**Background**

A rental firm hires out machines for clearing road banks, reservoir dams and solar sites. Its customers get an hour's instruction, hit stumps and kerbs, and return machines dirty. It needs a remote controlled tracked mower, so that nobody has to stand on the slope. Sites have no mains power. We will build 400 a year.

**Goals**

- Cut 550 mm wide, at any height from 25 to 130 mm, set from the handset.
- The cutting gear must still rise with 10 kg of clippings and consumables on it.
- Work up, down and across banks of 45°, and stay put there with the power off.
- Travel at 2.5 km/h or more.
- Mow through a six-hour day, with at least 45 minutes between stops for energy and no stop over ten minutes.
- Obey the handset at 100 m.

**Constraints**

- For gates, ramps and low branches: at most 1,050 mm wide, 1,050 mm long and 650 mm high, without the handset.
- At most 170 kg, the limit of the firm's loading ramps.
- Any electrical system runs at 24 V, to suit the depot's chargers, and draws at most 1,400 W in steady work, the limit of its test bench.
- A stop button on the machine, or loss of radio, must stop travel and shut off power to the cutter. Cutter stopping time and thrown objects are to be tested to ISO 5395.
- The depot must be able to take the cutting gear off the frame without power tools.
- It works in dust, wet grass and rain, from 0 to 40 °C.

The maker is a builder of outdoor power equipment with its own fabrication, machining, finishing and assembly. Foundries, forges, moulders, rubber firms, electronics houses and engine dealers are within reach.

## Design

**What the bank asks for**

1. **Loads.** I design for 141 kg, but a tally of the pieces comes nearer 157 kg, so I check both. On 45°, with rolling resistance of a tenth of the load on the ground, the tracks must pull 978 + 98 = 1,076 N at 141 kg, or 1,198 N at 157 kg. Stumps and turns on the spot call for about twice that, briefly.

2. **Energy.** Mowing at an average of 2.5 kW for six hours takes 15 kWh. Lithium cells at 150 Wh/kg would weigh 100 kg, too much to carry at once. In packs for 45 minutes they would mean eight packs a day, with no mains on site to recharge them. A petrol engine with a 1.5 litre tank refuels in minutes.

3. **Engine to blade and tracks.** An electric blade would break the 1,400 W limit, so the engine turns the blade directly. Hydraulic track drives would need a pump, a cooler and hoses that follow the deck. Instead a belt-driven generator feeds two 24 V gearmotors.

**Fitting a 550 mm cut between two tracks**

4. **Deck between the tracks.** A deck ahead of the tracks would add its 641 mm to their 798 mm of ground contact, well over the length limit. Between them, the width adds up: 550 mm cut, 8 mm tip gap and 3 mm skirt a side make 572 mm. Stiffening rims make it 604 mm, and 12 mm remains to the inner tensioner lugs. The price is 191 mm uncut on each side, so passes must overlap.

5. **Raised sprockets.** Each track is a triangle with its sprocket axis 274 mm up. The motor lies above the output, clear of the deck. The reducer reaches down to 204 mm, beside the rising deck, so the deck narrows to 494 mm at the rear.

6. **Engine on the deck.** An engine on the frame would need a blade drive that follows the whole lift. Standing on the deck, it needs none, but the lift then carries 46 kg. Fully raised, the engine's top is at 494 mm, below the 558 mm body.

**Track drives**

7. **Torque.** A sprocket of ten teeth at 60 mm pitch has a working radius of 95.5 mm. The climb takes 51 N m a side at 141 kg and 57 N m at 157 kg. Through 36:1 a 500 W motor at 3,000 rpm would give only 52 N m rated. Through 42:1 it gives 60.7 N m rated and 117 N m peak, at 71 rpm or 2.57 km/h. Spring-applied brakes close when power drops.

8. **Overhung sprocket.** Peak pull is 117 / 0.0955 = 1,225 N, 105 mm outside the reducer's face: 129 N m of bending. A 6 mm S355 plate behind the 3 mm side plate takes it to the side rail and rear cross member. The outer 6006 bearing sees 1,225 × (1 + 41.5/19) = 3.9 kN before track tension, against a static rating of about 8 kN.

9. **Wheels.** Iron wheels 28 mm wide run in the 32 mm gap between guide horns, each on two sealed 6204 bearings. The end axles stand 798 mm apart, against tipping, and slide 30 mm for tension. The track then wraps 57° of the sprocket, whose teeth are 36° apart, so at least one always pulls.

**A deck that rises level**

10. **Parallelogram.** Four screw jacks would have to be kept in step. Four bell cranks, a cross shaft and two tie rods keep the deck level by geometry.

11. **Actuators.** With the extra 10 kg the lift carries 549 N. Fully raised, the arms reach 261 mm and the actuators push at 96 mm, so on the level they need 1,493 N together, or 747 N each. On a bank the worst place is the bottom of the travel, where gravity can pull square to the arms: 549 × 262 / 80 = 1,800 N, or 900 N each. Each gives 1,500 N; one alone would stall there. The 50 mm stroke moves the cut from 19 to 150 mm in about 8 s, and the lead screws lock themselves.

12. **Deck pins.** Clevis pins with R-clips hold the deck and come out by hand. The rear lugs are slotted 2 mm each way, so two weldments needn't agree in pitch.

**Blade, flaps and generator**

13. **Blade.** An unbroken 60 × 5 mm C45 bar, at 40 HRC. At 3,600 rpm the mean stress across its centre hole is 7,850 × 377² × 0.275² / 2 × 60/50 = 51 MPa, and at the hole's edge about 2.6 times that, or 130 MPa. Tip speed at the working 3,000 rpm is 86 m/s.

14. **Flaps.** The rubber leaves hang 54 mm below the front lip, and the blade is 56 mm away. At the rear it comes within 35 mm, so there the steel lip reaches 3 mm below the blade.

15. **Deck stiffness.** Two ribs and a 3 mm doubler carry the engine. I estimate the first natural frequency at 61 Hz against 50 Hz running; this needs testing, and the governor must hold 3,000 rpm.

16. **Generator.** Pulleys of 100 and 80 mm turn it at 3,750 rpm for 1,500 W, or 53.6 A at 28 V. Rated load is 2 × 624 + 70 = 1,318 W, or 47 A.

**Power and signals**

17. Two 12 Ah batteries stand in the nose, where they help against tipping backward. The stop button and loss of radio both earth the ignition and end the pulses that keep a hard-wired timer closed. The drivers slow the tracks within 0.8 s, and 1 s after the last pulse the timer opens the contactor and the brakes bite. The pulses are the receiver's own, so no fault in microcontroller or drivers can hold the timer back. But the board amplifies them, and its relay earths the ignition, so what a fault in either does has still to be worked out. The aerial stands outside the steel box. Leads to engine and generator hang in loops long enough for the full lift.

**Making 400 a year**

- Plates, deck, hood and boxes: laser-cut and folded, with bend reliefs and no dedicated press tools. The hood's nose is rolled.
- Rear panel: turret-punched, because its louvres are formed there too.
- Rails and cross members: sawn 50 × 25 × 2 mm tube.
- Hubs, axles and pulleys: turned. The lift shaft is ground bar. Hub and sleeve bores are reamed after welding, which distorts them.
- Wheels and sprockets: sand-cast with 3° draft, then machined. The sprockets are ductile iron, for shock on the teeth.
- Blade: laser-cut, its wings pressed, then hardened and ground.
- Flaps: die-cut rubber.
- Bought: tracks, gearmotors, actuators, engine, generator, batteries, switchgear, lamps and radio.

**Assembly and service**

1. Weld and coat frame and deck.
2. Fill and close the electrical box, then fit tensioners and wheels.
3. Fit gearmotors, sprockets and tracks.
4. Fit cranks, shaft, actuators and tie rods.
5. Build up the deck, tension the belt from above, then raise and pin the deck.
6. Fit batteries and hood.

**Check against the brief**

- Cut 550 mm, 19 to 150 mm high: met.
- Lift with 10 kg extra: met, at most 900 N of 1,500 N each, before friction.
- 45° climb: met on torque at 141 kg without the extra 10 kg, at 51 N m of the 52 × 42 / 36 = 60.7 N m continuous rating. At 157 kg it takes 57 N m, and the 6% left rests on an assumed rolling resistance, so it isn't shown. With the extra 10 kg it takes 55 N m, and at 157 kg 61 N m; there it is missed for steady work, by less than 1% but before the weight of spikes. That calls for gearmotors of higher continuous torque at the same speed, or a lighter machine. The motors' heating on repeated climbs is to be tested.
- 45° grip: missed on wet grass. Climbing needs a grip of 1.0, which wet grass may not give. The tracks need steel spikes, whose length and number have to be worked out by a pull test on wet grass, or else a winch rope from the top of the bank. The model below has neither the spikes nor the flywheel brake that the blade needs, and it can't be released without them.
- 45° stability: missed for a power failure at full speed going down; the rest is to be tested. I estimate tipping at 56° backward, 57° forward and 60° sideways, deck raised. The centre of mass lies 265 mm up and 394 mm ahead of the rear idlers' axis. If a power failure at full speed, 714 mm/s, stopped the tracks dead, it would rise by at most 714² / (2 × 9,810) × 265² / (394² + 265²) = 8.1 mm, and it takes 8.9 mm to overturn. With the idlers 666 mm apart it would rise by up to 10 mm, and 2.3 mm would be enough. The margin is thin and rests on my estimate of the centre of mass, so the dead stop is to be tested too. But 714 mm/s is the speed under rated load, and going down, the bank drives the motors. They turn 500 of their 624 W into work, so at 24 V they would pass about 3,000 × 624 / 500 = 3,744 rpm, or 891 mm/s, and a dead stop would then raise the centre of mass by up to 12.6 mm, enough to overturn. The drivers must lower the voltage there to hold 714 mm/s. How they do it without encoders has to be worked out, and the machine can't be released without it.
- Engine lubrication and brake holding at 45°: to be tested. Splash-lubricated engines are seldom allowed such a slope for long, so the dealer must first confirm 45° for this engine or for one with pressure lubrication.
- Speed: met by calculation, 2.57 km/h, so close to the limit that it must be timed on the machine.
- Energy: 1.5 litres at 8.9 kWh a litre and 21% efficiency gives about 2.8 kWh, or 1.1 hours at 2.5 kW; to be tested. Six hours take five refills; whether each stays under ten minutes, with the engine left to cool, is to be timed.
- Size: met, 932 mm wide over the tensioner lugs, 1,020 mm long over the tracks, or 1,040 mm with the idlers slid right out, 558 mm high.
- Mass: under 170 kg at either figure as drawn, but not shown for the finished machine. At 157 kg only 13 kg is left for the spikes and the flywheel brake, so their weight has to be worked out and the finished machine must be weighed.
- 24 V: met. 1,400 W: not shown. The steepest climb at 157 kg with the extra 10 kg takes about the rated load of 1,318 W, where gearboxes of 36:1 would take about 1,530 W. The regulator holds charging to 2 A, for 1,318 + 2 × 28 = 1,374 W; 3.6 A would make it 1,419 W. The 26 W left must also cover the losses in drivers and leads and hold the flywheel brake open, and the sum supposes that the drivers keep the motors to 24 V. These have to be settled first, and then the total is to be measured on the bench.
- Stop functions: met in the circuit as drawn while all its parts work; they are to be tested, also with a failed driver, which could put the full 28 V on its motor and let a track run on for 1 m or more before the timer opens. That fault needs a quicker cut-off, which isn't in the model yet.
- Blade stop: missed. The blade has no brake and coasts for some seconds. The engine needs a flywheel brake that closes when the ignition is earthed; the solenoid that holds it open on less than 26 W has to be worked out, with its place and its lead. Stopping time and thrown objects are to be tested.
- Radio range, dust, rain and 0 to 40 °C: to be tested.
- Deck off without power tools: met. The pins come out by hand and the leads with spanners, but the deck leaves downward, so the frame must be hoisted.
- Weak spot: both motors at peak draw 100 A, which the 60 A breaker passes for only some seconds. If it trips, the brakes close, so the drivers must limit the current before that; the limit is to be set from the breaker's trip curve.

design.py (build123d, millimetres) builds the pieces and their assembly, and ends with product, the parts list, where each made piece names the folder of its shop programs. Its other words: bodies: what moves as one, the first standing still; joins: how the copies of a body hold; joints: a tree, each at 0 in the pose drawn; stops: copies that meet at the end of a range; loops: pins that close a linkage; couples: gears, screws, belts and cables; cables: drawn only; order: each copy with the way it comes from, and how far; show: about six seconds of the product at work; yearly: how many are made in a year; spec: the ratings, loads, sizes and flows of such a product; drives: what moves each axis. Part 1 of 4:

FILE: design.py
"""Radio-controlled crawler mower, 550 mm cut. x runs to the machine's left, y to its rear, z up."""

import functools
import math

from build123d import *


SIDES = (1, -1)  # left, right
CLEAR = {3: 3.4, 4: 4.5, 5: 5.5, 6: 6.6, 8: 9, 10: 11, 12: 13}  # clearance holes, ISO 273
CLINCH_HOLE = {4: 5.4, 5: 6.4, 6: 8.7}
WASHER = {5: (5.3, 10, 1), 6: (6.4, 12, 1.6), 8: (8.4, 16, 1.6), 10: (10.5, 20, 2), 12: (13, 24, 2.5)}  # ISO 7089

# Side plates; places are (y, z), and a third number is a corner's radius
BODY_X, PLATE_T = 294, 3
INNER_X = BODY_X - PLATE_T
NOSE_Y, NOSE_Z, BROW_Z, NOSE_R, HOOD_SLOPE = -450, 272, 432, 50, 22.5
TOP_Z, TOP_REAR_Y, TOP_FLANGE = 558, 150, 24
TOP_FRONT_Y = NOSE_Y + (TOP_Z - BROW_Z) / math.tan(math.radians(HOOD_SLOPE))
SHOULDER_Y, BOX_TOP_Z, CHAMFER_Y, TAIL_Y, CHAMFER_Z = 305, 496, 390, 448, 424
BOX_T, TAPE_W, TAPE_T, TAPE_GAP = 1.5, 20, 4, 3  # lid and panel lap over the plates' edges, on foam tape that is squeezed to the gap
BOX_BACK_Y, BOX_RIM_Z = TAIL_Y - 2 * BOX_T - TAPE_GAP, BOX_TOP_Z - BOX_T - TAPE_GAP
SHELF_Y, SHELF_W = (-235, 245), 77  # foot that lies on the track beam
TAIL_STEP = [(312, 192, 10), (312, 246, 6), (415, 246, 10), (435, 226, 6), (BOX_BACK_Y, 226, 4)]
WINDOWS = [
    [(-380, 324, 3), (-390, 348, 10), (-412, 357, 12), (-412, 412, 42), (-338, 441, 8), (-12, 441, 10), (-12, 388, 8), (-114, 366, 4), (-114, 324, 10)],
    [(-290, 467, 10), (-168, 518, 10), (-10, 518, 12), (-10, 467, 10)],
    [(30, 466, 6), (30, 517, 6), (120, 517, 10), (246, 466, 9)],
    [(30, 328, 4), (30, 440, 4), (252, 440, 36), (282, 328, 8)],
]
SMALL_HOLES = [(-365, 293, 16), (-278, 295, 4), (-82, 330, 4)]  # lashing hole and two jig holes, with their diameters
FAN_AT, FAN_PITCH, FAN_BORE = (379, 388), 82.5, 86  # 92 mm fan
GRILLE_SIDE, GRILLE_T, MESH_PITCH, MESH_WIRE = 95, 2.5, 2, 0.6
SOCKET_AT, SOCKET_HOLE, SOCKET_PITCH = (355, 457), 24, 44
STUD_AT = {side: [(-250, 447), (8, 447), (10, z)] for side, z in zip(SIDES, (526, 490))}  # cable clips
STUD_HEAD, CLIP_D, CLIP_REACH, CLIP_T = 1.2, 14, 13.5, 1.3
EARTH_AT = (345, 280)  # the frame's earth stud

# Frame tubes
TUBE_W, TUBE_H, TUBE_WALL, TUBE_R = 25, 50, 2, 3
FRONT_TUBE_Y = -405.5
RAIL_Y, RAIL_Z, RAIL_HOLE = (FRONT_TUBE_Y + TUBE_W / 2, 90), 299, 9
RAIL_TOP_Z = RAIL_Z + TUBE_H / 2
RAIL_X, RAIL_FACE_X = INNER_X - TUBE_W / 2, INNER_X - TUBE_W
REAR_TUBE_Y, VENT_D = 294, 4

# Hood
HOOD_T, HOOD_R, HOOD_LENGTH, HOOD_FLANGE, HOOD_SCREW_IN = 1.5, 1.5, 328, 30, 18
HOOD_X = INNER_X - 0.5  # the hood drops in with play, and its flanges spring out to the screws
CREST_FLANGE_X = 266  # the return that stiffens the hood's rear edge
HOOD_SCREWS_Z, HOOD_SCREW_FIRST, HOOD_SCREW_PITCH = (289, 358), 32, 94
VENT_ROWS, VENT_PITCH, VENT_W, VENT_MIDDLE, VENT_GAP = 7, 13, 6, 183, 36
VENT_INNER, VENT_STEP, VENT_OUTER = 22, 5, 210
LAMP_X, LAMP_Z, LAMP_W, LAMP_H, LAMP_D, LAMP_R = 152, 322, 128, 68, 22, 24
LAMP_SCREWS, LAMP_TAB = [(-49, -17), (49, -17)], (62, 2, 4)
LAMP_PLUG_Z, LAMP_PLUG_L, LAMP_PLUG_HOLE = 16, 12, 14

# Running gear; the track is a 150 x 60 x 37 rubber crawler belt
TRACK_X, TRACK_W, TRACK_LINKS, TRACK_T, LUG_H, TRACK_CORD = 390, 150, 37, 14, 16, 6
HORN_GAP, HORN_T, HORN_H = 32, 11, 25
TREAD_Z = LUG_H + TRACK_T  # the wheels roll at this height
IDLER_D, ROLLER_D, WHEEL_W, WHEEL_RIM, WHEEL_WEB = 160, 140, 28, 6, 6
WHEEL_HUB_D, WHEEL_HUB_W, CAST_DRAFT, CAST_R = 62, 48, 3, 4
IDLER_Y, ROLLER_Y = (-411, 387), -30  # so far apart that by calculation a dead stop from 714 mm/s on 45 degrees can't tip the machine
IDLER_Z, ROLLER_Z = TREAD_Z + IDLER_D / 2, TREAD_Z + ROLLER_D / 2
WHEELS = [(IDLER_Y[0], IDLER_Z), (ROLLER_Y, ROLLER_Z), (IDLER_Y[1], IDLER_Z)]
BEARING_D, BEARING_OD, BEARING_W, BEARING_GAP = 20, 47, 14, 8  # 6204-2RS
BEARING_END = BEARING_GAP / 2 + BEARING_W
BEARING_SEAT = BEARING_OD - 0.02  # N7
CLIP_GROOVE_D, CLIP_GROOVE_W, WHEEL_SHOULDER_D = 49.5, 1.85, 41  # DIN 472 groove
AXLE_D, AXLE_L, AXLE_BORE, SPACER_D, SPACER_BORE = BEARING_D - 0.02, 70.4, 12.5, 27, 20.25  # the standing inner rings slide on
BEAM_W, BEAM_T, BEAM_TOP_Z, BEAM_H, BEAM_NOSE = 80, 4, 154, 82, (42, 36)
BEAM_SLOT_W, ADJUST_IN, ADJUST_OUT = 36, 20, 10  # the idlers slide 30 in all
WHEEL_PLAY = 1  # between a wheel's stack and the legs of the beam, until its bolt draws them in
SPACER_L = (BEAM_W - WHEEL_PLAY) / 2 - BEAM_T - BEARING_END
GUSSET_Y, GUSSET_T, GUSSET_FOOT, GUSSET_KNEE, GUSSET_H, GUSSET_STEM = 36, 6, 72, 72, 165, 15
FRONT_GUSSET_Y, FRONT_GUSSET_KNEE = -218, 45  # its knee lies under the slack run of the track
TENSIONER_T, TENSIONER_H, TENSIONER_BACK, TENSIONER_REACH, TENSIONER_TAB = 4, 30, 16, 40, 32
STUD_OUT, STUD_L, LUG_REACH, LUG_FOOT, LUG_R = 20, 115, 126, 44, 16
SPROCKET_AT, SPROCKET_TEETH, SPROCKET_ROOT_D, SPROCKET_TIP_D = (180, 274), 10, 179, 199
SPROCKET_W, SPROCKET_WEB, SPROCKET_RIM_D, TOOTH_FOOT, TOOTH_TIP = 20, 9, 156, 20, 14
SPROCKET_HUB_D, SPROCKET_HUB_IN, SPROCKET_HUB_OUT = 50, 24, 12
SPROCKET_WINDOW_R, SPROCKET_WINDOW_W, SPROCKET_WINDOW_ARC, SPROCKET_SPOKES = 53, 34, 56, 3
SPROCKET_WASHER, PULLEY_WASHER = (40, CLEAR[8], 6), (25, CLEAR[6], 4)  # end washers: outside, bore, thickness
DRIVE_SHAFT_D, DRIVE_KEY = 25, (8, 7, 32, 4, 3.3)  # DIN 6885: width, height, length, depth in shaft and in hub

# Gearmotor: spur stage 14:3, planetary stage 9:1
MOTOR_OFFSET, MOTOR_D, MOTOR_CAN_L, MOTOR_SHIELD_L, BRAKE_L = 80, 104, 72, 16, 30
REDUCER_D, REDUCER_T, REDUCER_PILOT, SPUR_RATIO, PLANET_RATIO = 140, 18, 80, 14 / 3, 9
REDUCER_BOLTS = [(-76, 22), (76, 22), (-54, -58), (54, -58)]
MOTOR_PLATE_T, MOTOR_PLATE_Z, MOTOR_PLATE_CORNER = 6, (164, 322), (56, 28)  # from the side rail to the rear cross member
REDUCER_X = INNER_X - MOTOR_PLATE_T
REDUCER_SHOULDER = TRACK_X - SPROCKET_HUB_IN - REDUCER_X

# Lift: four bell cranks and two tie rods make a parallelogram
PIVOT_Y, PIVOT_Z, PIVOT_D = (-317, -22), 303, 20
LEVER_L, LEVER_LEAN, ARM_L, ARM_DROOP = 96, 22, 262, 17.5
LEVER = (LEVER_L * math.sin(math.radians(LEVER_LEAN)), LEVER_L * math.cos(math.radians(LEVER_LEAN)))
ARM = (ARM_L * math.cos(math.radians(ARM_DROOP)), -ARM_L * math.sin(math.radians(ARM_DROOP)))
CRANK_X, CRANK_T, CRANK_HUB_R, LEVER_END_R, ARM_END_R = 226, 8, 26, 16, 14
HUB_D, HUB_SPIGOT, HUB_L, HUB_PIN_AT, HUB_PIN_D = 35, 30, 35, 24, 8
BUSH_OD, BUSH_L, BUSH_FLANGE, BUSH_T, JOURNAL_PLAY = 23, 16.5, 30, 1.5, 0.04  # flanged plain bush 20 x 23
SHAFT_D, SHAFT_HUB_BORE = 19.8, 19.84  # 25/32 inch reamer; the shaft's play lets each bush lie 0.7 degrees out of line
SLEEVE_D, SLEEVE_PROUD, SHAFT_END_HOLE = 30, 3, 25
SLEEVE_X = RAIL_FACE_X - SLEEVE_PROUD
JOURNAL_L, JOURNAL_THREAD, SHAFT_L, WELD_PLAY = 39, 18, 2 * BODY_X + 2, 0.25
PIN_D, PIN_HOLE, PIN_BUSH_OD = 10, 10.2, 12  # shoulder screws, ISO 7379, and clevis pins, ISO 2341
CLEVIS_L, CLEVIS_HEAD, CLEVIS_HOLE, CLEVIS_END, R_CLIP_D, R_CLIP_L = 30, (18, 4), 3.2, 4.5, 2, 41
ACTUATOR_X, ACTUATOR_AT, ACTUATOR_EYE_W, ACTUATOR_SHUT, ACTUATOR_STROKE = 268, (-100, 352), 18, 155, 50
ACTUATOR_TIP = (PIVOT_Y[0] + LEVER[0], PIVOT_Z + LEVER[1])
ACTUATOR_L = math.dist(ACTUATOR_AT, ACTUATOR_TIP)
ACTUATOR_WAY = (0, *((b - a) / ACTUATOR_L for a, b in zip(ACTUATOR_AT, ACTUATOR_TIP)))
ACTUATOR_MOTOR_OFF = 39
BOSS_D, BOSS_L = 20, ACTUATOR_X - 10 - CRANK_X - CRANK_T
ACTUATOR_PIN_L = 40  # its shoulder runs through side plate, eye and bracket, and the nut seats on its end
BRACKET_T, BRACKET_W, BRACKET_X, ACTUATOR_SPACER = 4, 26, BODY_X - ACTUATOR_PIN_L + 0.5, (16, PIN_HOLE, 13.5)
TIE_X, TIE_ROD_L, ROD_END_H = CRANK_X - WASHER[8][2] - 6, 250, 36

# Deck
CUT_W, CUT_Z, BLADE_Y, TIP_GAP = 550, 98, -60, 8
DECK_Z, DECK_T, SKIRT_Z, DECK_Y = 203, 3, 91, (-391, 250)
DECK_LIP = 58  # the leaves of the flaps hang free for less than their way to the blade
TONGUE_X, TONGUE_Z = 140, CUT_Z - 3  # where the blade comes nearest, the rear lip reaches below it
DECK_X = CUT_W / 2 + TIP_GAP + DECK_T
DECK_MOUTH_X, DECK_WIDE_Y = 268, -285
DECK_TAIL_X, DECK_TAPER = 247, 30
RIB_T, RIB_Y, RIB_H, RIB_END_H, RIB_SHOULDER_X = 4, (-177, 28), 46, 12, (130, 215)  # one rib under the deck before the engine, one on it behind
RIB_LEG_W, RIM_W = (8, 25), 16  # legs of the front rib and a rim brace each skirt
FLAP_T, FLAP_TOP_Z, FLAP_SLIT, STRIP_T, STRIP_H, FLAP_SCREW_Z, FLAP_SCREW_PITCH = 4, 197, 1, 3, 26, 184, 70
FLAP_SCREWS, FLAP_LEAVES = (8, 7), 7  # front, rear
DECK_LUG_T, DECK_LUG_FOOT, DECK_LUG_TAB, DECK_LUG_FLOAT = 4, 30, 16, 2  # the rear lugs are slotted so far each way
DECK_LUG_X = [CRANK_X + CRANK_T / 2 + way * (CRANK_T / 2 + 2 + DECK_LUG_T / 2) for way in SIDES]  # a fork round each arm and its bush
DECK_PINS = [(y + ARM[0], PIVOT_Z + ARM[1]) for y in PIVOT_Y]
ENGINE_PCD, ENGINE_PILOT, ENGINE_BOLT_ANGLES = 203, 70, (30, 150, 270)  # 8 inch engine flange
SEAT_T, SEAT_X, SEAT_WIDE_Y, SEAT_NOSE = 3, 112, 40, (26, -126)  # the plate that doubles the deck under the engine
ENGINE_Z = DECK_Z + SEAT_T
EXHAUST_AT, EXHAUST_SCREW_Z, TAIL_PIPE, TAIL_PIPE_Z, TAIL_PIPE_HOLE = (-112, -160), 20, (28, 1.5), (-30, 30), 36  # it blows out under the deck
CRANKSHAFT_D, CRANKSHAFT_L, CRANK_KEY = 22.225, 80, (4.76, 4.76, 50.8, 2.6, 2.4)  # 7/8 inch shaft, 3/16 inch key
BLADE_BOLT_D, BLADE_BOLT_L, BLADE_HOLE = 9.525, 50.8, 10  # 3/8-24 UNF x 2 inch
BLADE_W, BLADE_T, BLADE_EDGE, BLADE_BEVEL, BLADE_SCREW_X = 60, 5, 130, 30, 28
WING_W, WING_L, WING_ANGLE, WING_R = 30, 130, 30, 10
ADAPTER_D, ADAPTER_FLANGE, ADAPTER_FLANGE_T = 40, 75, 10
BELT_Z, BELT_CENTRES, PULLEY_W, PULLEY_PITCH_D = 175, 228.17, 22, (100, 80)  # cogged V-belt AX 710
BELT_W, BELT_H, BELT_PITCH_DEPTH, GROOVE_DEPTH, GROOVE_ANGLE = 13, 8, 3.3, 12, 34  # the angle of ISO 4183 for pulleys up to 118
ADAPTER_L = BELT_Z - PULLEY_W / 2 - CUT_Z - BLADE_T
GENERATOR_Y, GENERATOR_BOLTS = BLADE_Y + BELT_CENTRES, 96
BELT_SLACKEN, BELT_TAKE_UP = 20, 12  # the generator slides so far forward to take the belt, and so far back to tension it
GENERATOR_SHAFT_D, GENERATOR_KEY = 16, (5, 5, 16, 3, 2.3)  # DIN 6885
SLIDE_X, SLIDE_Y, SLIDE_FLANGE, CLAMP_X, CLAMP_Y = 90, (-112, 76), 28, 77, 46  # the generator's slide, about its axis
JACK_X, JACK_Z, JACK_L = 72, 19, 50  # two screws push the slide away from the rear rib
GUARD_T, GUARD_X, GUARD_Z, GUARD_Y, GUARD_FOOT, GUARD_HOLE = 1.5, 62, 152, (-122, 228), 26, ADAPTER_D + 4
GUARD_SCREWS = [(side * CLAMP_X, y) for side in SIDES for y in (-112, GENERATOR_Y)]
CLAMP_SCREWS = [(side * CLAMP_X, GENERATOR_Y + way * CLAMP_Y) for side in SIDES for way in SIDES]
COVER_T, COVER_X, COVER_Z, COVER_Y, COVER_FOOT = 2, 142, 440, (100, 240), 25
COVER_SCREWS = [(side * (COVER_X + 15), y) for side in SIDES for y in (118, 222)]
TRANSMITTER_AT, TRANSMITTER_W, TRANSMITTER_H, TRANSMITTER_D = (12, 148), 160, 150, 48
GIMBAL_X, GIMBAL_Z, GIMBAL_D, GIMBAL_DEPTH = 48, 90, 54, 14
KNOB_AT, TOGGLES_AT, HANDLE_X, HANDLE_AT = (9, 134), (47, 128), 44, (42, 139)

# Batteries, in the nose, where they keep the machine from tipping backward
BATTERY, BATTERY_POSTS, BATTERY_PLAY = (151, 98, 95), (55, 34), 3  # foam tape fills the play, and takes cases that are 2 over size
CRADLE_T, CRADLE_H, CRADLE_WINDOW, CUSHION_L = 3, 26, (110, 44), 70
CRADLE_HALF = BATTERY[1] / 2 + BATTERY_PLAY + CRADLE_T
BATTERY_X, BATTERY_Y, BATTERY_Z = BATTERY[0] / 2 + 0.25, FRONT_TUBE_Y - TUBE_W / 2 + CRADLE_HALF, RAIL_TOP_Z + CRADLE_T
STRAP_T, STRAP_W, STRAP_FOOT, STRAP_SCREW_X, PAD_L, PAD_T, PAD_SQUEEZE, PAD_HOLE = 3, 30, 26, 172, 290, 10, 3, 10
FUSE_X, FUSE_HOLDER, FUSE_SCREWS = -90, (26, 64, 20), 44
FUSE_SCREWS_X = [FUSE_X + way * FUSE_SCREWS / 2 for way in SIDES]

# Electrical box and what it holds; places are (x, z)
BOX_Y, BOX_Z, BOX_LIP, BOX_FLANGE = 285, 250, 22, 22
WALL_Y, PANEL_Y, PANEL_TOP_Z = BOX_Y + BOX_T, TAIL_Y - BOX_T, 421
BOX_RAIL_Z, BOX_RAIL_H, LID_LIP_Z, BOX_GAP, DRIP_Y, DRIP_H = 417, 28, 392, 1, 282, 10
BOX_SCREWS_X, LID_SCREW_Y, PANEL_SCREWS_Z = (-255, 0, 255), 298, (238, 402)
GROMMET_AT, GROMMET_HOLE, PHASES_AT, PHASES_HOLE, PHASE_D, PHASE_PITCH = (245, 455), 50, (-185, 295), 32, 6, 8
GROMMET_WAYS = {  # outward, up, diameter
    "motor": (-8, -9, 12), "battery": (10, 10, 8), "lamp": (17, 0, 4), "lift": (10, -10, 5), "starter": (-12, 9, 6), "engine": (-2, 15, 3),
}
AERIAL_AT, AERIAL_THREAD, AERIAL_L = (-205, 478), 6.35, 32  # 1/4-36 UNS, as an SMA bulkhead has
DRAIN_X, DRAIN_Y, DRAIN_D = 270, 425, 6
BOARD, BOARD_Z, BOARD_HOLES, STANDOFF_L = (160, 100, 1.6), 424, (74, 88), 10
TERMINALS = {  # on the control board, about its middle
    "left lift": (-58, 42), "left lamp": (-42, 42), "engine": (18, 42), "right lamp": (42, 42), "right lift": (58, 42), "left driver": (-73, 15), "right driver": (73, 22),
    "receiver": (73, -12), "contactor": (-58, -42), "fan": (-42, -42), "supply": (-22, -42), "stop": (18, -42), "panel": (40, -43),
}
DRIVER_AT, DRIVER_SCREWS = (148, 410), 70
RECEIVER_AT, RECEIVER_SCREWS = (0, 315), 56
REGULATOR_AT, REGULATOR, REGULATOR_SCREWS = (-240, 378), (80, 88, 60), 64  # in the air that leaves by the right grille
CONTACTOR_AT, CONTACTOR_SCREWS = (222, 305), 62
TIMER_AT, TIMER, TIMER_SCREWS = (232, 386), (30, 48, 30), 32  # above the contactor
GENERATOR_FUSE_AT, SHUNT_AT, SHUNT_SCREWS = (-135, 300), (135, 300), 62
BAR_AT, BAR_SCREWS, BAR_PITCH, BAR_DEPTH = (70, 308), 70, 20, 26  # minus on the left, plus on the right
WALL_UNITS = [(RECEIVER_AT, RECEIVER_SCREWS), (REGULATOR_AT, REGULATOR_SCREWS), (CONTACTOR_AT, CONTACTOR_SCREWS), (TIMER_AT, TIMER_SCREWS), (GENERATOR_FUSE_AT, FUSE_SCREWS), (SHUNT_AT, SHUNT_SCREWS),
              *[((side * x, z), screws) for (x, z), screws in ((DRIVER_AT, DRIVER_SCREWS), (BAR_AT, BAR_SCREWS)) for side in SIDES]]
WALL_SCREWS = [(x, z + way * pitch / 2) for (x, z), pitch in WALL_UNITS for way in (-1, 1)]
PANEL_HOLE, STOP_X = 22.3, 0  # 22 mm control gear
MAIN_SWITCH_AT, INDICATOR_AT, ROCKER_AT, METER_AT = [(x, 358) for x in (60, -20, -105, -195)]
SERVICE_BREAKER_AT, BREAKER_AT, *BUTTONS_AT = [(x, 305) for x, _ in (MAIN_SWITCH_AT, INDICATOR_AT, ROCKER_AT, METER_AT)]
ROCKER_CUT, METER_CUT, BREAKER_HOLE, BREAKER_DEPTH, BREAKER_STUDS = (22, 28.5), (45.5, 26.5), 12.2, 48, 18
LOUVRE_AT, LOUVRE, LOUVRE_ROWS, LOUVRE_PITCH = (170, 343), (100, 12, 5), 5, 17

UP = (Align.CENTER, Align.CENTER, Align.MIN)
DOWN = (Align.CENTER, Align.CENTER, Align.MAX)


def polar(radius, angle):
    return radius * math.cos(math.radians(angle)), radius * math.sin(math.radians(angle))


def outline(corners):
    """A face through corners (x, y); a third number rounds that corner."""
    points, stops = [Vector(*c[:2]) for c in corners], []
    for k, (corner, point) in enumerate(zip(corners, points)):
        radius = corner[2] if len(corner) > 2 else 0
        back, on = (points[k - 1] - point).normalized(), (points[(k + 1) % len(points)] - point).normalized()
        half = math.radians(back.get_angle(on)) / 2
        reach, sag = radius / math.tan(half), radius / math.sin(half) - radius
        stops.append((point + back * reach, point + (back + on).normalized() * sag, point + on * reach) if radius else (point,))
    edges = []
    for here, there in zip(stops, stops[1:] + stops[:1]):
        if len(here) > 1:
            edges.append(Edge.make_three_point_arc(*here))
        if (there[0] - here[-1]).length > 1e-6:
            edges.append(Edge.make_line(here[-1], there[0]))
    return Face(Wire(edges))


def bent_corners(path, thickness, radius):
    """The two faces of sheet that lies to the left of the path, as corners with their bend radii."""
    points = [Vector(*p[:2]) for p in path]
    ways = [(b - a).normalized() for a, b in zip(points, points[1:])]
    near, far = [], []
    for given, point, before, after in zip(path, points, ways[:1] + ways, ways + ways[-1:]):
        inside = given[2] if len(given) > 2 else radius
        shift = Vector(-before.Y - after.Y, before.X + after.X) * (thickness / (1 + before.dot(after)))
        turn = before.cross(after).Z
        radii = (0, 0) if abs(turn) < 1e-9 else (inside + thickness, inside) if turn > 0 else (inside, inside + thickness)
        near.append((point.X, point.Y, radii[0]))
        far.append((point.X + shift.X, point.Y + shift.Y, radii[1]))
    return near, far


def bent(path, thickness, radius):
    """The section of bent sheet; radius is the inside one."""
    near, far = bent_corners(path, thickness, radius)
    return outline(near + far[::-1])


def flange(start, end, inward, toward, thickness, radius, height, relief=True):
    """A square flange along an outer edge: the notch, with its reliefs, that the sheet gives up, and the lip that fills it."""
    start, end, inward, toward = Vector(start), Vector(end), Vector(inward).normalized(), Vector(toward).normalized()
    if inward.cross(toward).dot(end - start) < 0:
        start, end = end, start
    plane, length, zone = Plane(start, inward, end - start), (end - start).length, radius + thickness
    notch = Solid.make_box(zone + 1, thickness + 2, length, Plane(plane.from_local_coords((-1, -1, 0)), inward, plane.z_dir))
    slit = max(thickness, 2)
    for at in (-slit, length) if relief else ():
        notch += Solid.make_box(zone + thickness + 1, thickness + 2, slit, Plane(plane.from_local_coords((-1, -1, at)), inward, plane.z_dir))
    section = bent([(0, height), (0, 0), (zone, 0)], thickness, radius)
    return notch, Solid.extrude(plane * section, plane.z_dir * length)


def on_hood(along, under=0):
    """(y, z) of a place that lies so far up the hood's slope and so far under its face."""
    (c, s) = polar(1, HOOD_SLOPE)
    return NOSE_Y + along * c + under * s, BROW_Z + along * s - under * c


def round_circles(circles):
    """The outline that wraps circles (x, y, r), taken anticlockwise."""
    normals = []
    for (ax, ay, ar), (bx, by, br) in zip(circles, circles[1:] + circles[:1]):
        normals.append(math.degrees(math.atan2(by - ay, bx - ax) - math.acos((ar - br) / math.hypot(bx - ax, by - ay))))
    edges = []
    for k, (x, y, r) in enumerate(circles):
        first, sweep, (nx, ny, nr) = normals[k - 1], (normals[k] - normals[k - 1]) % 360, circles[(k + 1) % len(circles)]
        edges.append(Edge.make_three_point_arc(*(Vector(x, y) + Vector(*polar(r, first + sweep * f)) for f in (0, 0.5, 1))))
        edges.append(Edge.make_line(Vector(x, y) + Vector(*polar(r, normals[k])), Vector(nx, ny) + Vector(*polar(nr, normals[k]))))
    return Face(Wire(edges))


HOOD_SCREWS = [(NOSE_Y + HOOD_SCREW_IN, z) for z in HOOD_SCREWS_Z] + [on_hood(HOOD_SCREW_FIRST + k * HOOD_SCREW_PITCH, HOOD_SCREW_IN) for k in range(4)]
FAN_SCREWS = [(FAN_AT[0] + a * FAN_PITCH / 2, FAN_AT[1] + b * FAN_PITCH / 2) for a in SIDES for b in SIDES]
SOCKET_SCREWS = [(SOCKET_AT[0] + a * SOCKET_PITCH / 2, SOCKET_AT[1]) for a in SIDES]
BOARD_SCREWS = [(a * BOARD_HOLES[0], BOARD_Z + b * BOARD_HOLES[1] / 2) for a in (1, 0, -1) for b in SIDES]
ENGINE_BOLTS = [polar(ENGINE_PCD / 2, angle) for angle in ENGINE_BOLT_ANGLES]
REDUCER_HOLES = [(SPROCKET_AT[0] + y, SPROCKET_AT[1] + z) for y, z in REDUCER_BOLTS]
BELT_TRAVEL, BELT_MIDWAY = BELT_SLACKEN + BELT_TAKE_UP, (BELT_TAKE_UP - BELT_SLACKEN) / 2
GENERATOR_HOLES = [(a * GENERATOR_BOLTS / 2, b * GENERATOR_BOLTS / 2) for a in SIDES for b in SIDES]
FLAP_SCREWS_X = [[(k - (count - 1) / 2) * FLAP_SCREW_PITCH for k in range(count)] for count in FLAP_SCREWS]
TAPER_Y = BLADE_Y + DECK_X * math.tan(math.radians(DECK_TAPER / 2))
SKIRT_PATH = [(DECK_MOUTH_X, DECK_Y[0] + DECK_T), (DECK_X, DECK_WIDE_Y), (DECK_X, TAPER_Y),
              (DECK_TAIL_X, TAPER_Y + (DECK_X - DECK_TAIL_X) / math.tan(math.radians(DECK_TAPER))), (DECK_TAIL_X, DECK_Y[1] - DECK_T)]
LID_PATH = [(TAIL_Y, LID_LIP_Z), (TAIL_Y, CHAMFER_Z), (CHAMFER_Y, BOX_TOP_Z), (DRIP_Y, BOX_TOP_Z), (DRIP_Y, BOX_TOP_Z - DRIP_H)]
CHAMFER_UP = Vector(0, CHAMFER_Y - TAIL_Y, BOX_TOP_Z - CHAMFER_Z).normalized()
STOP_PLANE = Plane((STOP_X, (CHAMFER_Y + TAIL_Y) / 2, (BOX_TOP_Z + CHAMFER_Z) / 2), (1, 0, 0), (0, CHAMFER_UP.Z, -CHAMFER_UP.Y))
TRACK_CIRCLES = [(*SPROCKET_AT, SPROCKET_ROOT_D / 2), (IDLER_Y[0], IDLER_Z, IDLER_D / 2), (IDLER_Y[1], IDLER_Z, IDLER_D / 2)]


# ---------------------------------------------------------------- frame


def side_plate(side):
    """Outer face on x = 0. The air comes in by the left one, which also carries the charging socket, and leaves by the right."""
    inward = (-side, 0, 0)
    slope = Vector(0, SHOULDER_Y - TOP_REAR_Y, BOX_TOP_Z - TOP_Z).normalized()
    crest = Vector(0, TOP_REAR_Y, TOP_Z)
    flanges = [
        flange((0, TOP_FRONT_Y + 12, TOP_Z), (0, TOP_REAR_Y - 2, TOP_Z), (0, 0, -1), inward, PLATE_T, PLATE_T, TOP_FLANGE),
        flange(crest + slope * 2, crest + slope * 140, (0, slope.Z, -slope.Y), inward, PLATE_T, PLATE_T, TOP_FLANGE),
        flange((-side * PLATE_T, SHELF_Y[0], BEAM_TOP_Z), (-side * PLATE_T, SHELF_Y[1], BEAM_TOP_Z), (0, 0, 1), (side, 0, 0), PLATE_T, PLATE_T, SHELF_W, relief=False),
    ]
    with BuildPart() as plate:
        with BuildSketch(Plane.YZ):
            add(outline([(NOSE_Y, NOSE_Z, 6), (SHELF_Y[0], NOSE_Z, 48), (SHELF_Y[0], BEAM_TOP_Z), (SHELF_Y[1], BEAM_TOP_Z), (SHELF_Y[1], BEAM_TOP_Z + 14, 4), *TAIL_STEP,
                         (BOX_BACK_Y, CHAMFER_Z, 4), (CHAMFER_Y - 2, BOX_RIM_Z, 4), (SHOULDER_Y, BOX_RIM_Z, 1.5), (SHOULDER_Y, BOX_TOP_Z),
                         (TOP_REAR_Y, TOP_Z), (TOP_FRONT_Y, TOP_Z, 10), (NOSE_Y, BROW_Z, NOSE_R)]))
            for window in WINDOWS:
                add(outline(window), mode=Mode.SUBTRACT)
            holes = [*SMALL_HOLES, (PIVOT_Y[0], PIVOT_Z, SHAFT_END_HOLE), (*ACTUATOR_AT, PIN_D + 0.3), (*SPROCKET_AT, REDUCER_PILOT + 1), (*FAN_AT, FAN_BORE)]
            holes += [(*at, CLEAR[8]) for at in REDUCER_HOLES] + [(*at, CLEAR[4]) for at in FAN_SCREWS]
            if side > 0:
                holes += [(*SOCKET_AT, SOCKET_HOLE), *((*at, CLEAR[4]) for at in SOCKET_SCREWS)]
            for y, z, d in holes:
                with Locations((y, z)):
                    Circle(d / 2, mode=Mode.SUBTRACT)
            with Locations(*[(y, z + 2) for y, z in HOOD_SCREWS[:2]]):
                SlotCenterToCenter(6, CLEAR[6], rotation=90, mode=Mode.SUBTRACT)  # the hood is set flush in these slots
            with Locations(*HOOD_SCREWS[2:]):
                Circle(CLEAR[6] / 2 + 0.2, mode=Mode.SUBTRACT)
        extrude(amount=-side * PLATE_T)
        add([notch for notch, _ in flanges], mode=Mode.SUBTRACT)
        add([lip for _, lip in flanges])
    return plate.part


def make_left_side_plate():
    return side_plate(1)


def make_right_side_plate():
    return side_plate(-1)


def make_motor_plate():
    """Welded inside the side plate, it takes the overhung sprocket's pull to the side rail and the rear cross member; origin on the sprocket's axis."""
    front, rear, (low, high), (run, rise) = RAIL_Y[1], REAR_TUBE_Y - TUBE_W / 2, MOTOR_PLATE_Z, MOTOR_PLATE_CORNER
    with BuildPart() as plate:
        with BuildSketch():
            with Locations((-SPROCKET_AT[0], -SPROCKET_AT[1])):
                add(outline([(front, low, 10), (rear - run, low, 20), (rear, low + rise, 6), (rear, high, 10), (front, high)]))
            Circle(REDUCER_PILOT / 2 + 0.2, mode=Mode.SUBTRACT)
            with Locations(*REDUCER_BOLTS):
                Circle(CLEAR[8] / 2, mode=Mode.SUBTRACT)
        extrude(amount=MOTOR_PLATE_T / 2, both=True)
    return plate.part


def make_track_beam():
    """An upturned channel, its top on z = 0. The wheels stand up through it, and its legs run on past the idlers."""
    zone, half = 2 * BEAM_T, BEAM_W / 2
    ends = (IDLER_Y[0] - BEAM_NOSE[0], IDLER_Y[1] + BEAM_NOSE[1])
    web = (IDLER_Y[0] + 4, IDLER_Y[1] - 10)
    nose = (BEAM_H - zone - BEAM_T) / 2 - 1
    with BuildPart() as beam:
        with BuildSketch(Plane.XZ):
            add(bent([(half, -BEAM_H), (half, 0), (-half, 0), (-half, -BEAM_H)], BEAM_T, BEAM_T))
        extrude(amount=-ends[0], both=True)
        with BuildSketch(Plane.YZ):
            add(outline([(ends[0], -BEAM_H, nose), (ends[1], -BEAM_H, nose), (ends[1], -zone - BEAM_T, nose), (web[1], -zone - BEAM_T, 2), (web[1], 1),
                         (web[0], 1), (web[0], -zone - BEAM_T, 2), (ends[0], -zone - BEAM_T, nose)]))
            for y, way in zip(IDLER_Y, SIDES):
                with Locations((y + way * (ADJUST_IN - ADJUST_OUT) / 2, IDLER_Z - BEAM_TOP_Z)):
                    SlotCenterToCenter(ADJUST_IN + ADJUST_OUT, CLEAR[12], mode=Mode.SUBTRACT)
            with Locations((ROLLER_Y, ROLLER_Z - BEAM_TOP_Z)):
                Circle(AXLE_BORE / 2, mode=Mode.SUBTRACT)
        extrude(amount=half, both=True, mode=Mode.INTERSECT)
        with BuildSketch():
            with Locations(*[(0, y) for y in IDLER_Y]):
                RectangleRounded(BEAM_SLOT_W, IDLER_D + 2 * ADJUST_IN - 10, 6)
            with Locations((0, ROLLER_Y)):
                RectangleRounded(BEAM_SLOT_W, ROLLER_D - 20, 6)
        extrude(amount=-BEAM_T, mode=Mode.SUBTRACT)
    return beam.part


def make_gusset(knee=GUSSET_KNEE):
    with BuildPart() as gusset:
        with BuildSketch():
            add(outline([(5, 0), (GUSSET_FOOT, 0), (GUSSET_FOOT, 5), (GUSSET_STEM, knee, 60), (GUSSET_STEM, GUSSET_H, 4), (0, GUSSET_H), (0, 5)]))
        extrude(amount=GUSSET_T / 2, both=True)
    return gusset.part


def make_front_gusset():
    return make_gusset(FRONT_GUSSET_KNEE)


def make_tension_lug():
    with BuildPart() as lug:
        with BuildSketch():
            tip = STUD_OUT + LUG_R
            add(outline([(0, -LUG_FOOT / 2), (3, -LUG_FOOT / 2), (8, -LUG_R, 6), (tip, -LUG_R, LUG_R), (tip, LUG_R, LUG_R), (8, LUG_R, 6), (3, LUG_FOOT / 2), (0, LUG_FOOT / 2)]))
            with Locations((STUD_OUT, 0)):
                Circle(CLEAR[10] / 2, mode=Mode.SUBTRACT)
        extrude(amount=TENSIONER_T / 2, both=True)
    return lug.part


def make_tension_bracket():
    """Lies on the beam about the axle bolt; its tab takes the stud."""
    with BuildPart() as bracket:
        with BuildSketch(Plane.XZ):
            add(bent([(-TENSIONER_BACK, 0), (TENSIONER_REACH, 0), (TENSIONER_REACH, TENSIONER_TAB)], TENSIONER_T, TENSIONER_T))
        extrude(amount=TENSIONER_H / 2, both=True)
        fillet(bracket.edges().filter_by(Axis.Z).group_by(Axis.X)[0] + bracket.edges().filter_by(Axis.X).group_by(Axis.Z)[-1], 12)
        Hole(CLEAR[12] / 2)
        with Locations(Plane.YZ.offset(TENSIONER_REACH)), Locations((0, STUD_OUT)):
            Hole(5.1, depth=TENSIONER_T)
    return bracket.part


def frame_tube(length):
    """Rectangular tube along y, about its middle."""
    with BuildPart() as tube:
        with BuildSketch(Plane.XZ):
            RectangleRounded(TUBE_W, TUBE_H, TUBE_R)
            RectangleRounded(TUBE_W - 2 * TUBE_WALL, TUBE_H - 2 * TUBE_WALL, TUBE_R - TUBE_WALL, mode=Mode.SUBTRACT)
        extrude(amount=length / 2, both=True)
    return tube.part


RAIL_MIDDLE_Y = sum(RAIL_Y) / 2
RAIL_HOLES = [(y - RAIL_MIDDLE_Y, z - RAIL_Z, d) for y, z, d in ((*SMALL_HOLES[0][:2], RAIL_HOLE), (PIVOT_Y[0], PIVOT_Z, SLEEVE_D + WELD_PLAY), (PIVOT_Y[1], PIVOT_Z, PIVOT_D + WELD_PLAY))]


def make_side_rail():
    with BuildPart() as rail:
        add(frame_tube(RAIL_Y[1] - RAIL_Y[0]))
        with BuildSketch(Plane.YZ):
            for y, z, d in RAIL_HOLES:
                with Locations((y, z)):
                    Circle(d / 2)
        extrude(amount=TUBE_W, both=True, mode=Mode.SUBTRACT)
    return rail.part


def cross_member(length):
    with BuildPart() as member:
        add(frame_tube(length))
        with Locations((0, 0, -TUBE_H / 2)):
            Cylinder(VENT_D / 2, 4 * TUBE_WALL, mode=Mode.SUBTRACT)  # vent and drain
    return member.part


def make_front_cross_member():
    return cross_member(2 * INNER_X)


def make_rear_cross_member():
    return cross_member(2 * INNER_X)


def tube_piece(outside, bore, length, edge=0.5):
    """A plain sleeve that stands on z = 0, its edges broken."""
    with BuildPart() as sleeve:
        Cylinder(outside / 2, length, align=UP)
        Cylinder(bore / 2, length, align=UP, mode=Mode.SUBTRACT)
        if edge:
            chamfer(sleeve.edges().filter_by(GeomType.CIRCLE), edge)
    return sleeve.part


def make_shaft_sleeve():
    return tube_piece(SLEEVE_D, BUSH_OD, TUBE_W + SLEEVE_PROUD)


def make_pivot_pin():
    """Spigot below z = 0 for the rail, a collar, and the rear crank's journal, tapped M8."""
    with BuildPart() as pin:
        Cylinder(PIVOT_D / 2, TUBE_W, align=DOWN)
        Cylinder(SLEEVE_D / 2, SLEEVE_PROUD, align=UP)
        Cylinder((PIVOT_D - JOURNAL_PLAY) / 2, SLEEVE_PROUD + JOURNAL_L, align=UP)
        chamfer([pin.edges().sort_by(Axis.Z)[k] for k in (0, -1)], 1)
        with Locations((0, 0, SLEEVE_PROUD + JOURNAL_L)):
            Hole(4, depth=JOURNAL_THREAD)
            Hole(3.4, depth=JOURNAL_THREAD + 4)
    return pin.part


def make_actuator_bracket():
    """Stands on the side rail; the upright is at x = 0, the foot runs out to the side plate."""
    rise = ACTUATOR_AT[1] - RAIL_TOP_Z
    with BuildPart() as bracket:
        with BuildSketch(Plane.XZ):
            add(bent([(0, rise + BRACKET_W / 2), (0, 0), (INNER_X - BRACKET_X, 0)], BRACKET_T, BRACKET_T))
        extrude(amount=BRACKET_W / 2, both=True)
        fillet(bracket.edges().filter_by(Axis.X).group_by(Axis.Z)[-1], BRACKET_W / 2 - 1)
        with Locations(Plane.YZ.offset(BRACKET_T)), Locations((0, rise)):
            Hole(PIN_HOLE / 2, depth=BRACKET_T)
    return bracket.part


# ---------------------------------------------------------------- hood and electrical box


def make_hood():
    """Origin under the middle of the nose, on its front face."""
    local = lambda y, z: (y - NOSE_Y, z - NOSE_Z)
    brow, crest = local(*on_hood(0)), local(*on_hood(HOOD_LENGTH))
    slope = Plane((0, *brow), (1, 0, 0), (0, *polar(1, HOOD_SLOPE + 90)))
    straight = NOSE_R * math.tan(math.radians(45 - HOOD_SLOPE / 2)) + 3  # the flanges stop short of the rolled nose
    flanges = []
    for x in (HOOD_X, -HOOD_X):
        flanges.append(flange((x, 0, 0), (x, 0, brow[1] - straight - 12), (-x, 0, 0), (0, 1, 0), HOOD_T, HOOD_R, HOOD_FLANGE))
        flanges.append(flange((x, *local(*on_hood(straight))), (x, *crest), (-x, 0, 0), -slope.z_dir, HOOD_T, HOOD_R, HOOD_FLANGE))
    flanges.append(flange((-CREST_FLANGE_X, *crest), (CREST_FLANGE_X, *crest), -slope.y_dir, -slope.z_dir, HOOD_T, HOOD_R, HOOD_FLANGE))
    with BuildPart() as hood:
        with BuildSketch(Plane.YZ):
            add(bent([crest, (*brow, NOSE_R - HOOD_T), (0, 0)], HOOD_T, HOOD_R))
        extrude(amount=HOOD_X - 0.5, both=True)
        add([notch for notch, _ in flanges], mode=Mode.SUBTRACT)
        add([lip for _, lip in flanges])
        for x in (HOOD_X - HOOD_T, -HOOD_X):  # an ear on each upper flange reaches the first screw
            with BuildSketch(Plane.YZ.offset(x)):
                ear = [(straight, 8, 0), (HOOD_SCREW_FIRST - 11, 8, 4), (HOOD_SCREW_FIRST - 11, HOOD_FLANGE, 4), (straight, HOOD_FLANGE, 0)]
                add(outline([(*local(*on_hood(along, under)), r) for along, under, r in ear]))
            extrude(amount=HOOD_T)
        with BuildSketch(Plane.YZ):
            with Locations(*[local(*at) for at in HOOD_SCREWS]):
                Circle(CLINCH_HOLE[6] / 2)
        extrude(amount=HOOD_X, both=True, mode=Mode.SUBTRACT)
        with BuildSketch(slope):
            for row in range(VENT_ROWS):
                inner = VENT_INNER + row * VENT_STEP
                with Locations((0, VENT_MIDDLE)), GridLocations(inner + VENT_OUTER, VENT_GAP + 2 * row * VENT_PITCH, 2, 2):
                    SlotOverall(VENT_OUTER - inner, VENT_W)
        extrude(amount=-HOOD_T, mode=Mode.SUBTRACT)
        with BuildSketch(Plane.XZ):
            with Locations(*[(side * LAMP_X, LAMP_Z - NOSE_Z) for side in SIDES]):
                with Locations((0, LAMP_PLUG_Z)):
                    Circle(LAMP_PLUG_HOLE / 2)
                with Locations(*LAMP_SCREWS):
                    Circle(CLINCH_HOLE[4] / 2)
        extrude(amount=-HOOD_T, mode=Mode.SUBTRACT)
    return hood.part


def make_box_tray():
    """Front wall and floor of the electrical box; origin on the middle of their outer corner."""
    top, back = BOX_RIM_Z - BOX_Z, BOX_BACK_Y - BOX_Y
    with BuildPart() as tray:
        with BuildSketch(Plane.YZ):
            add(bent([(BOX_FLANGE, top), (0, top), (0, 0), (back - BOX_T, 0), (back - BOX_T, -BOX_LIP)], BOX_T, BOX_T))
        extrude(amount=INNER_X, both=True)
        with BuildSketch(Plane.XZ), Locations((0, -BOX_Z)):
            with Locations(*[(side * GROMMET_AT[0], GROMMET_AT[1]) for side in SIDES]):
                Circle(GROMMET_HOLE / 2)
            with Locations(PHASES_AT):
                Circle(PHASES_HOLE / 2)
            with Locations(*WALL_SCREWS):
                Circle(CLEAR[4] / 2)
            with Locations(*BOARD_SCREWS):
                Circle(2.1)  # clinch standoffs M3
            with Locations(AERIAL_AT):
                Circle(CLEAR[6] / 2)
        extrude(amount=-BOX_T, mode=Mode.SUBTRACT)
        with Locations(*[(side * DRAIN_X, DRAIN_Y - BOX_Y, BOX_T) for side in SIDES]):
            Hole(DRAIN_D / 2, depth=BOX_T)
        with Locations(*[(x, LID_SCREW_Y - BOX_Y, top) for x in BOX_SCREWS_X]):
            Hole(CLINCH_HOLE[5] / 2, depth=BOX_T)
        with Locations(Plane.XZ.offset(BOX_T - back)), Locations(*[(x, PANEL_SCREWS_Z[0] - BOX_Z) for x in BOX_SCREWS_X]):
            Hole(CLINCH_HOLE[5] / 2, depth=BOX_T)
    return tray.part


def make_box_rail():
    """An angle across the back of the box; origin on its outer corner."""
    with BuildPart() as rail:
        with BuildSketch(Plane.YZ):
            add(bent([(0, -BOX_RAIL_H), (0, 0), (-BOX_FLANGE + 6, 0)], BOX_T, BOX_T))
        extrude(amount=INNER_X, both=True)
        with Locations(Plane.XZ.offset(BOX_T)), Locations(*[(x, PANEL_SCREWS_Z[1] - BOX_RAIL_Z) for x in BOX_SCREWS_X]):
            Hole(CLINCH_HOLE[5] / 2, depth=BOX_T)
    return rail.part


def make_box_lid():
    """Lies on the side plates and hooks over the front wall with a drip lip; origin above the middle of that wall."""
    origin = Vector(0, BOX_Y, BOX_TOP_Z)
    with BuildPart() as lid:
        with BuildSketch(Plane.YZ), Locations((-BOX_Y, -BOX_TOP_Z)):
            add(bent(LID_PATH, BOX_T, BOX_T))
        extrude(amount=BODY_X, both=True)
        with Locations(*[(side * BODY_X, BOX_FLANGE) for side in SIDES]):  # its front lies between the plates' shoulders
            Box(2 * (PLATE_T + BOX_GAP), 2 * BOX_FLANGE, 3 * DRIP_H, align=(Align.CENTER, Align.MAX, Align.CENTER), mode=Mode.SUBTRACT)
        with Locations(*[(x, LID_SCREW_Y - BOX_Y, 0) for x in BOX_SCREWS_X]):
            Hole(CLEAR[5] / 2 + 0.25, depth=BOX_T)
        with Locations(Plane.XZ.offset(BOX_Y - TAIL_Y + BOX_T)), Locations(*[(x, PANEL_SCREWS_Z[1] - BOX_TOP_Z) for x in BOX_SCREWS_X]):
            Hole(CLEAR[5] / 2 + 0.25, depth=BOX_T)
        with Locations(Pos(-origin) * STOP_PLANE.location):
            Hole(PANEL_HOLE / 2, depth=BOX_T + 1)
    return lid.part


def make_lid_gasket():
    """Foam tape under the lid's front and both its ends, at its free thickness; origin as the lid's."""
    _, (_, knee, ridge, *_) = bent_corners(LID_PATH, BOX_T, BOX_T)
    with BuildPart() as tape:
        for side in SIDES:
            with BuildSketch(Plane.YZ.offset(side * BODY_X)), Locations((-BOX_Y, -BOX_TOP_Z)):
                add(bent([(knee[0] + 2 * CHAMFER_UP.Y, knee[1] + 2 * CHAMFER_UP.Z), ridge[:2], (BOX_Y + BOX_FLANGE, ridge[1])], TAPE_T, 1))
            extrude(amount=-side * TAPE_W)
        with BuildSketch(Plane.XY.offset(-BOX_T)):
            with Locations((0, BOX_FLANGE - TAPE_W / 2)):
                Rectangle(2 * INNER_X, TAPE_W)
            with Locations(*[(x, LID_SCREW_Y - BOX_Y) for x in BOX_SCREWS_X]):
                Circle(CLEAR[5] / 2 + 0.25, mode=Mode.SUBTRACT)
        extrude(amount=-TAPE_T)
    return tape.part


PANEL_LOW_Z = BOX_Z - BOX_LIP
PANEL_SCREWS = [(x, z) for z in PANEL_SCREWS_Z for x in BOX_SCREWS_X]
PANEL_ROUNDS = [(CLEAR[5] + 0.5, PANEL_SCREWS), (BREAKER_HOLE, [BREAKER_AT, SERVICE_BREAKER_AT]), (PANEL_HOLE, [INDICATOR_AT, *BUTTONS_AT])]
PANEL_CUTS = [(ROCKER_CUT, [MAIN_SWITCH_AT, ROCKER_AT]), (METER_CUT, [METER_AT])]

LOUVRES = [(LOUVRE_AT[0], LOUVRE_AT[1] + (row - (LOUVRE_ROWS - 1) / 2) * LOUVRE_PITCH) for row in range(LOUVRE_ROWS)]


def from_behind(places):
    """Places (x, z) on the panel's flat, which is seen from behind, with its origin on the middle of its lower edge."""
    return [(-x, z - PANEL_LOW_Z) for x, z in places]


def make_rear_panel():
    """The hoods of the louvres stand outward and open downward."""
    length, width, height = LOUVRE
    with BuildPart() as hood:
        with BuildSketch(Plane.YZ):
            add(outline([(-width / 2, 0), (width / 2, 0), (-width / 2, height)]))
        extrude(amount=length / 2, both=True)
        with BuildSketch(Plane.XZ):
            Trapezoid(length, height, 45, align=(Align.CENTER, Align.MIN))
        extrude(amount=width, both=True, mode=Mode.INTERSECT)
    with BuildPart() as panel:
        with BuildSketch():
            Rectangle(2 * BODY_X, PANEL_TOP_Z - PANEL_LOW_Z, align=(Align.CENTER, Align.MIN))
            for d, places in PANEL_ROUNDS:
                with Locations(*from_behind(places)):
                    Circle(d / 2, mode=Mode.SUBTRACT)
            for cut, places in PANEL_CUTS:
                with Locations(*from_behind(places)):
                    Rectangle(*cut, mode=Mode.SUBTRACT)
        extrude(amount=BOX_T)
        with Locations(*from_behind(LOUVRES)):
            with Locations((0, 0, BOX_T)):
                add(hood.part)
            add(hood.part, mode=Mode.SUBTRACT)
    return panel.part


def make_panel_gasket():
    """Foam tape round the inside of the panel, at its free thickness; origin as the panel's."""
    low, high = (z - PANEL_LOW_Z for z in PANEL_SCREWS_Z)
    with BuildPart() as tape:
        with BuildSketch():
            with GridLocations(2 * BODY_X - TAPE_W, 0, 2, 1):
                Rectangle(TAPE_W, PANEL_TOP_Z - PANEL_LOW_Z, align=(Align.CENTER, Align.MIN))
            with Locations((0, low), (0, high)):
                Rectangle(2 * BODY_X, TAPE_W)
            with Locations(*from_behind(PANEL_SCREWS)):
                Circle(CLEAR[5] / 2 + 0.25, mode=Mode.SUBTRACT)
        extrude(amount=-TAPE_T)
    return tape.part


def hat(half, height, foot, thickness):
    """The section of a top hat that stands on y = 0; half and height are outside sizes."""
    right = [(half + foot, thickness), (half, thickness), (half, height)]
    return bent(right + [(-x, y) for x, y in right[::-1]], thickness, thickness)


STRAP_X, STRAP_H = BATTERY[0] + BATTERY_PLAY + STRAP_T, BATTERY[2] + PAD_T - PAD_SQUEEZE + STRAP_T


def make_battery_strap():
    with BuildPart() as strap:
        with BuildSketch(Plane.XZ):
            add(hat(STRAP_X, STRAP_H, STRAP_FOOT, STRAP_T))
        extrude(amount=STRAP_W / 2, both=True)
        with GridLocations(2 * STRAP_SCREW_X, 0, 2, 1):
            Hole(CLEAR[5] / 2 + 0.25)
        with Locations(*[(x, 0, STRAP_H) for x in FUSE_SCREWS_X]):
            Hole(CLEAR[4] / 2, depth=STRAP_T)
    return strap.part


def make_battery_cradle():
    """A shallow channel on the front cross member, in which both batteries stand; its windows drain it."""
    with BuildPart() as cradle:
        with BuildSketch(Plane.YZ):
            add(bent([(-CRADLE_HALF, CRADLE_H), (-CRADLE_HALF, 0), (CRADLE_HALF, 0), (CRADLE_HALF, CRADLE_H)], CRADLE_T, CRADLE_T))
        extrude(amount=STRAP_X + STRAP_FOOT, both=True)
        with BuildSketch():
            with GridLocations(2 * STRAP_SCREW_X, 0, 2, 1):
                Circle(CLINCH_HOLE[5] / 2)
            with Locations((0, 10)), GridLocations(2 * BATTERY_X, 0, 2, 1):
                RectangleRounded(*CRADLE_WINDOW, 12)
        extrude(amount=CRADLE_T, mode=Mode.SUBTRACT)
    return cradle.part


def make_battery_pad():
    with BuildPart() as pad:
        with BuildSketch():
            RectangleRounded(PAD_L, STRAP_W, 3)
            with Locations(*[(x, 0) for x in FUSE_SCREWS_X]):
                Circle(PAD_HOLE / 2, mode=Mode.SUBTRACT)
        extrude(amount=PAD_T)
    return pad.part


def make_battery_cushion():
    """A length of foam tape at its free thickness."""
    with BuildPart() as tape:
        Box(CUSHION_L, TAPE_W, TAPE_T, align=UP)
    return tape.part


def make_control_board():
    with BuildPart() as board:
        with BuildSketch():
            Rectangle(*BOARD[:2])
            with GridLocations(*BOARD_HOLES, 3, 2):
                Circle(1.6, mode=Mode.SUBTRACT)
        extrude(amount=BOARD[2])
    return board.part


# ---------------------------------------------------------------- running gear


def wheel_half(diameter, stock=0):
    """Corners (r, z) of a cast wheel's upper half from the hub out; stock is the allowance on its turned faces."""
    lean = math.tan(math.radians(CAST_DRAFT))
    hub, rim, web = WHEEL_HUB_W / 2 + stock, WHEEL_W / 2 + stock, WHEEL_WEB / 2
    return [(WHEEL_HUB_D / 2 - stock * lean, hub), (WHEEL_HUB_D / 2 + (hub - stock - web) * lean, web, CAST_R),
            (diameter / 2 - WHEEL_RIM - (rim - stock - web) * lean, web, CAST_R), (diameter / 2 - WHEEL_RIM + stock * lean, rim)]


def wheel(diameter):
    """Both bearings go in from +z against the shoulder, and a circlip closes the bore."""
    half = wheel_half(diameter) + [(diameter / 2 - 1.5, WHEEL_W / 2), (diameter / 2, WHEEL_W / 2 - 1.5)]
    face, seat, groove = WHEEL_HUB_W / 2, BEARING_SEAT / 2, CLIP_GROOVE_D / 2
    bore = [(WHEEL_SHOULDER_D / 2, -face), (WHEEL_SHOULDER_D / 2, -BEARING_END), (seat, -BEARING_END), (seat, BEARING_END), (groove, BEARING_END),
            (groove, BEARING_END + CLIP_GROOVE_W), (seat, BEARING_END + CLIP_GROOVE_W), (seat, face - 0.5), (seat + 0.5, face)]
    with BuildPart() as turned:
        with BuildSketch(Plane.XZ):
            add(outline(half + [(r, -z, *more) for r, z, *more in half[::-1]] + bore))
        revolve(axis=Axis.Z)
    return turned.part


def make_idler():
    return wheel(IDLER_D)


def make_roller():
    return wheel(ROLLER_D)


def make_axle():
    """Hollow, for the M12 bolt that clamps the spacers and inner rings between the legs of the beam."""
    return tube_piece(AXLE_D, AXLE_BORE, AXLE_L)


def make_axle_spacer():
    return tube_piece(SPACER_D, SPACER_BORE, SPACER_L)


def make_bearing_spacer():
    return tube_piece(SPACER_D, SPACER_BORE, BEARING_GAP)


def keyway(shaft, key):
    """The broached slot of a hub, along +x."""
    return outline([(0, -key[0] / 2), (shaft / 2 + key[4], -key[0] / 2), (shaft / 2 + key[4], key[0] / 2), (0, key[0] / 2)])


def sprocket_rim(inset):
    """The toothed outline, drawn in by inset for the draft."""
    root, tip, corners = SPROCKET_ROOT_D / 2 - inset, SPROCKET_TIP_D / 2 - inset, []
    for k in range(SPROCKET_TEETH):
        foot, top = (math.degrees(math.asin((w / 2 - inset) / r)) for w, r in ((TOOTH_FOOT, root), (TOOTH_TIP, tip)))
        angle = k * 360 / SPROCKET_TEETH
        corners.append([Vector(*polar(r, angle + a)) for r, a in ((root, -foot), (tip, -top), (tip, top), (root, foot), (root, 180 / SPROCKET_TEETH))])
    edges = []
    for (a, b, c, d, between), following in zip(corners, corners[1:] + corners[:1]):
        edges += [Edge.make_line(a, b), Edge.make_line(b, c), Edge.make_line(c, d), Edge.make_three_point_arc(d, between, following[0])]
    return Face(Wire(edges))


@functools.cache
def sprocket_casting(stock=0):
    """Parted on z = 0, with draft both ways; stock is the allowance on the hub's faces."""
    lean = math.tan(math.radians(CAST_DRAFT))
    hub, rim, web = SPROCKET_HUB_D / 2, SPROCKET_RIM_D / 2, SPROCKET_WEB / 2
    with BuildPart() as casting:
        for way in SIDES:
            loft([sprocket_rim(0), Pos(0, 0, way * SPROCKET_W / 2) * sprocket_rim(SPROCKET_W / 2 * lean)], ruled=True)
        for way in SIDES:
            with BuildSketch(Plane.XZ):
                add(outline([(0, way * web), (rim - 4, way * web, 4), (rim + 1, way * (SPROCKET_W / 2 + 1)), (0, way * (SPROCKET_W / 2 + 1))]))
            revolve(axis=Axis.Z, mode=Mode.SUBTRACT)
        with BuildSketch(Plane.XZ):
            inner, outer = SPROCKET_HUB_IN + stock, SPROCKET_HUB_OUT + stock
            add(outline([(0, -inner), (hub - stock * lean, -inner), (hub + (inner - stock - web) * lean, -web, 3), (hub + 6, -web),
                         (hub + 6, web), (hub + (outer - stock - web) * lean, web, 3), (hub - stock * lean, outer), (0, outer)]))
        revolve(axis=Axis.Z)
        for k in range(SPROCKET_SPOKES):
            spine = Edge.make_circle(SPROCKET_WINDOW_R, start_angle=-SPROCKET_WINDOW_ARC / 2, end_angle=SPROCKET_WINDOW_ARC / 2)
            for way in SIDES:
                for z, grow in ((0, 0), (way * SPROCKET_W / 2, SPROCKET_W * lean)):
                    with BuildSketch(Plane.XY.offset(z).rotated((0, 0, k * 360 / SPROCKET_SPOKES + 60))):
                        SlotArc(spine, SPROCKET_WINDOW_W + grow)
                loft(ruled=True, mode=Mode.SUBTRACT)
    return casting.part


def make_sprocket():
    """Ten teeth for a track of 60 pitch; the long end of the hub, at -z, meets the gearmotor's shoulder."""
    with BuildPart() as sprocket:
        add(sprocket_casting())
        with Locations((0, 0, SPROCKET_HUB_OUT)):
            CounterSinkHole(DRIVE_SHAFT_D / 2, DRIVE_SHAFT_D / 2 + 0.5, counter_sink_angle=90)
        with Locations(Plane.XY.offset(-SPROCKET_HUB_IN).rotated((180, 0, 0))):
            CounterSinkHole(DRIVE_SHAFT_D / 2, DRIVE_SHAFT_D / 2 + 0.5, counter_sink_angle=90)
        extrude(keyway(DRIVE_SHAFT_D, DRIVE_KEY), amount=SPROCKET_HUB_IN, both=True, mode=Mode.SUBTRACT)
    return sprocket.part


def make_sprocket_washer():
    return tube_piece(*SPROCKET_WASHER, edge=0)
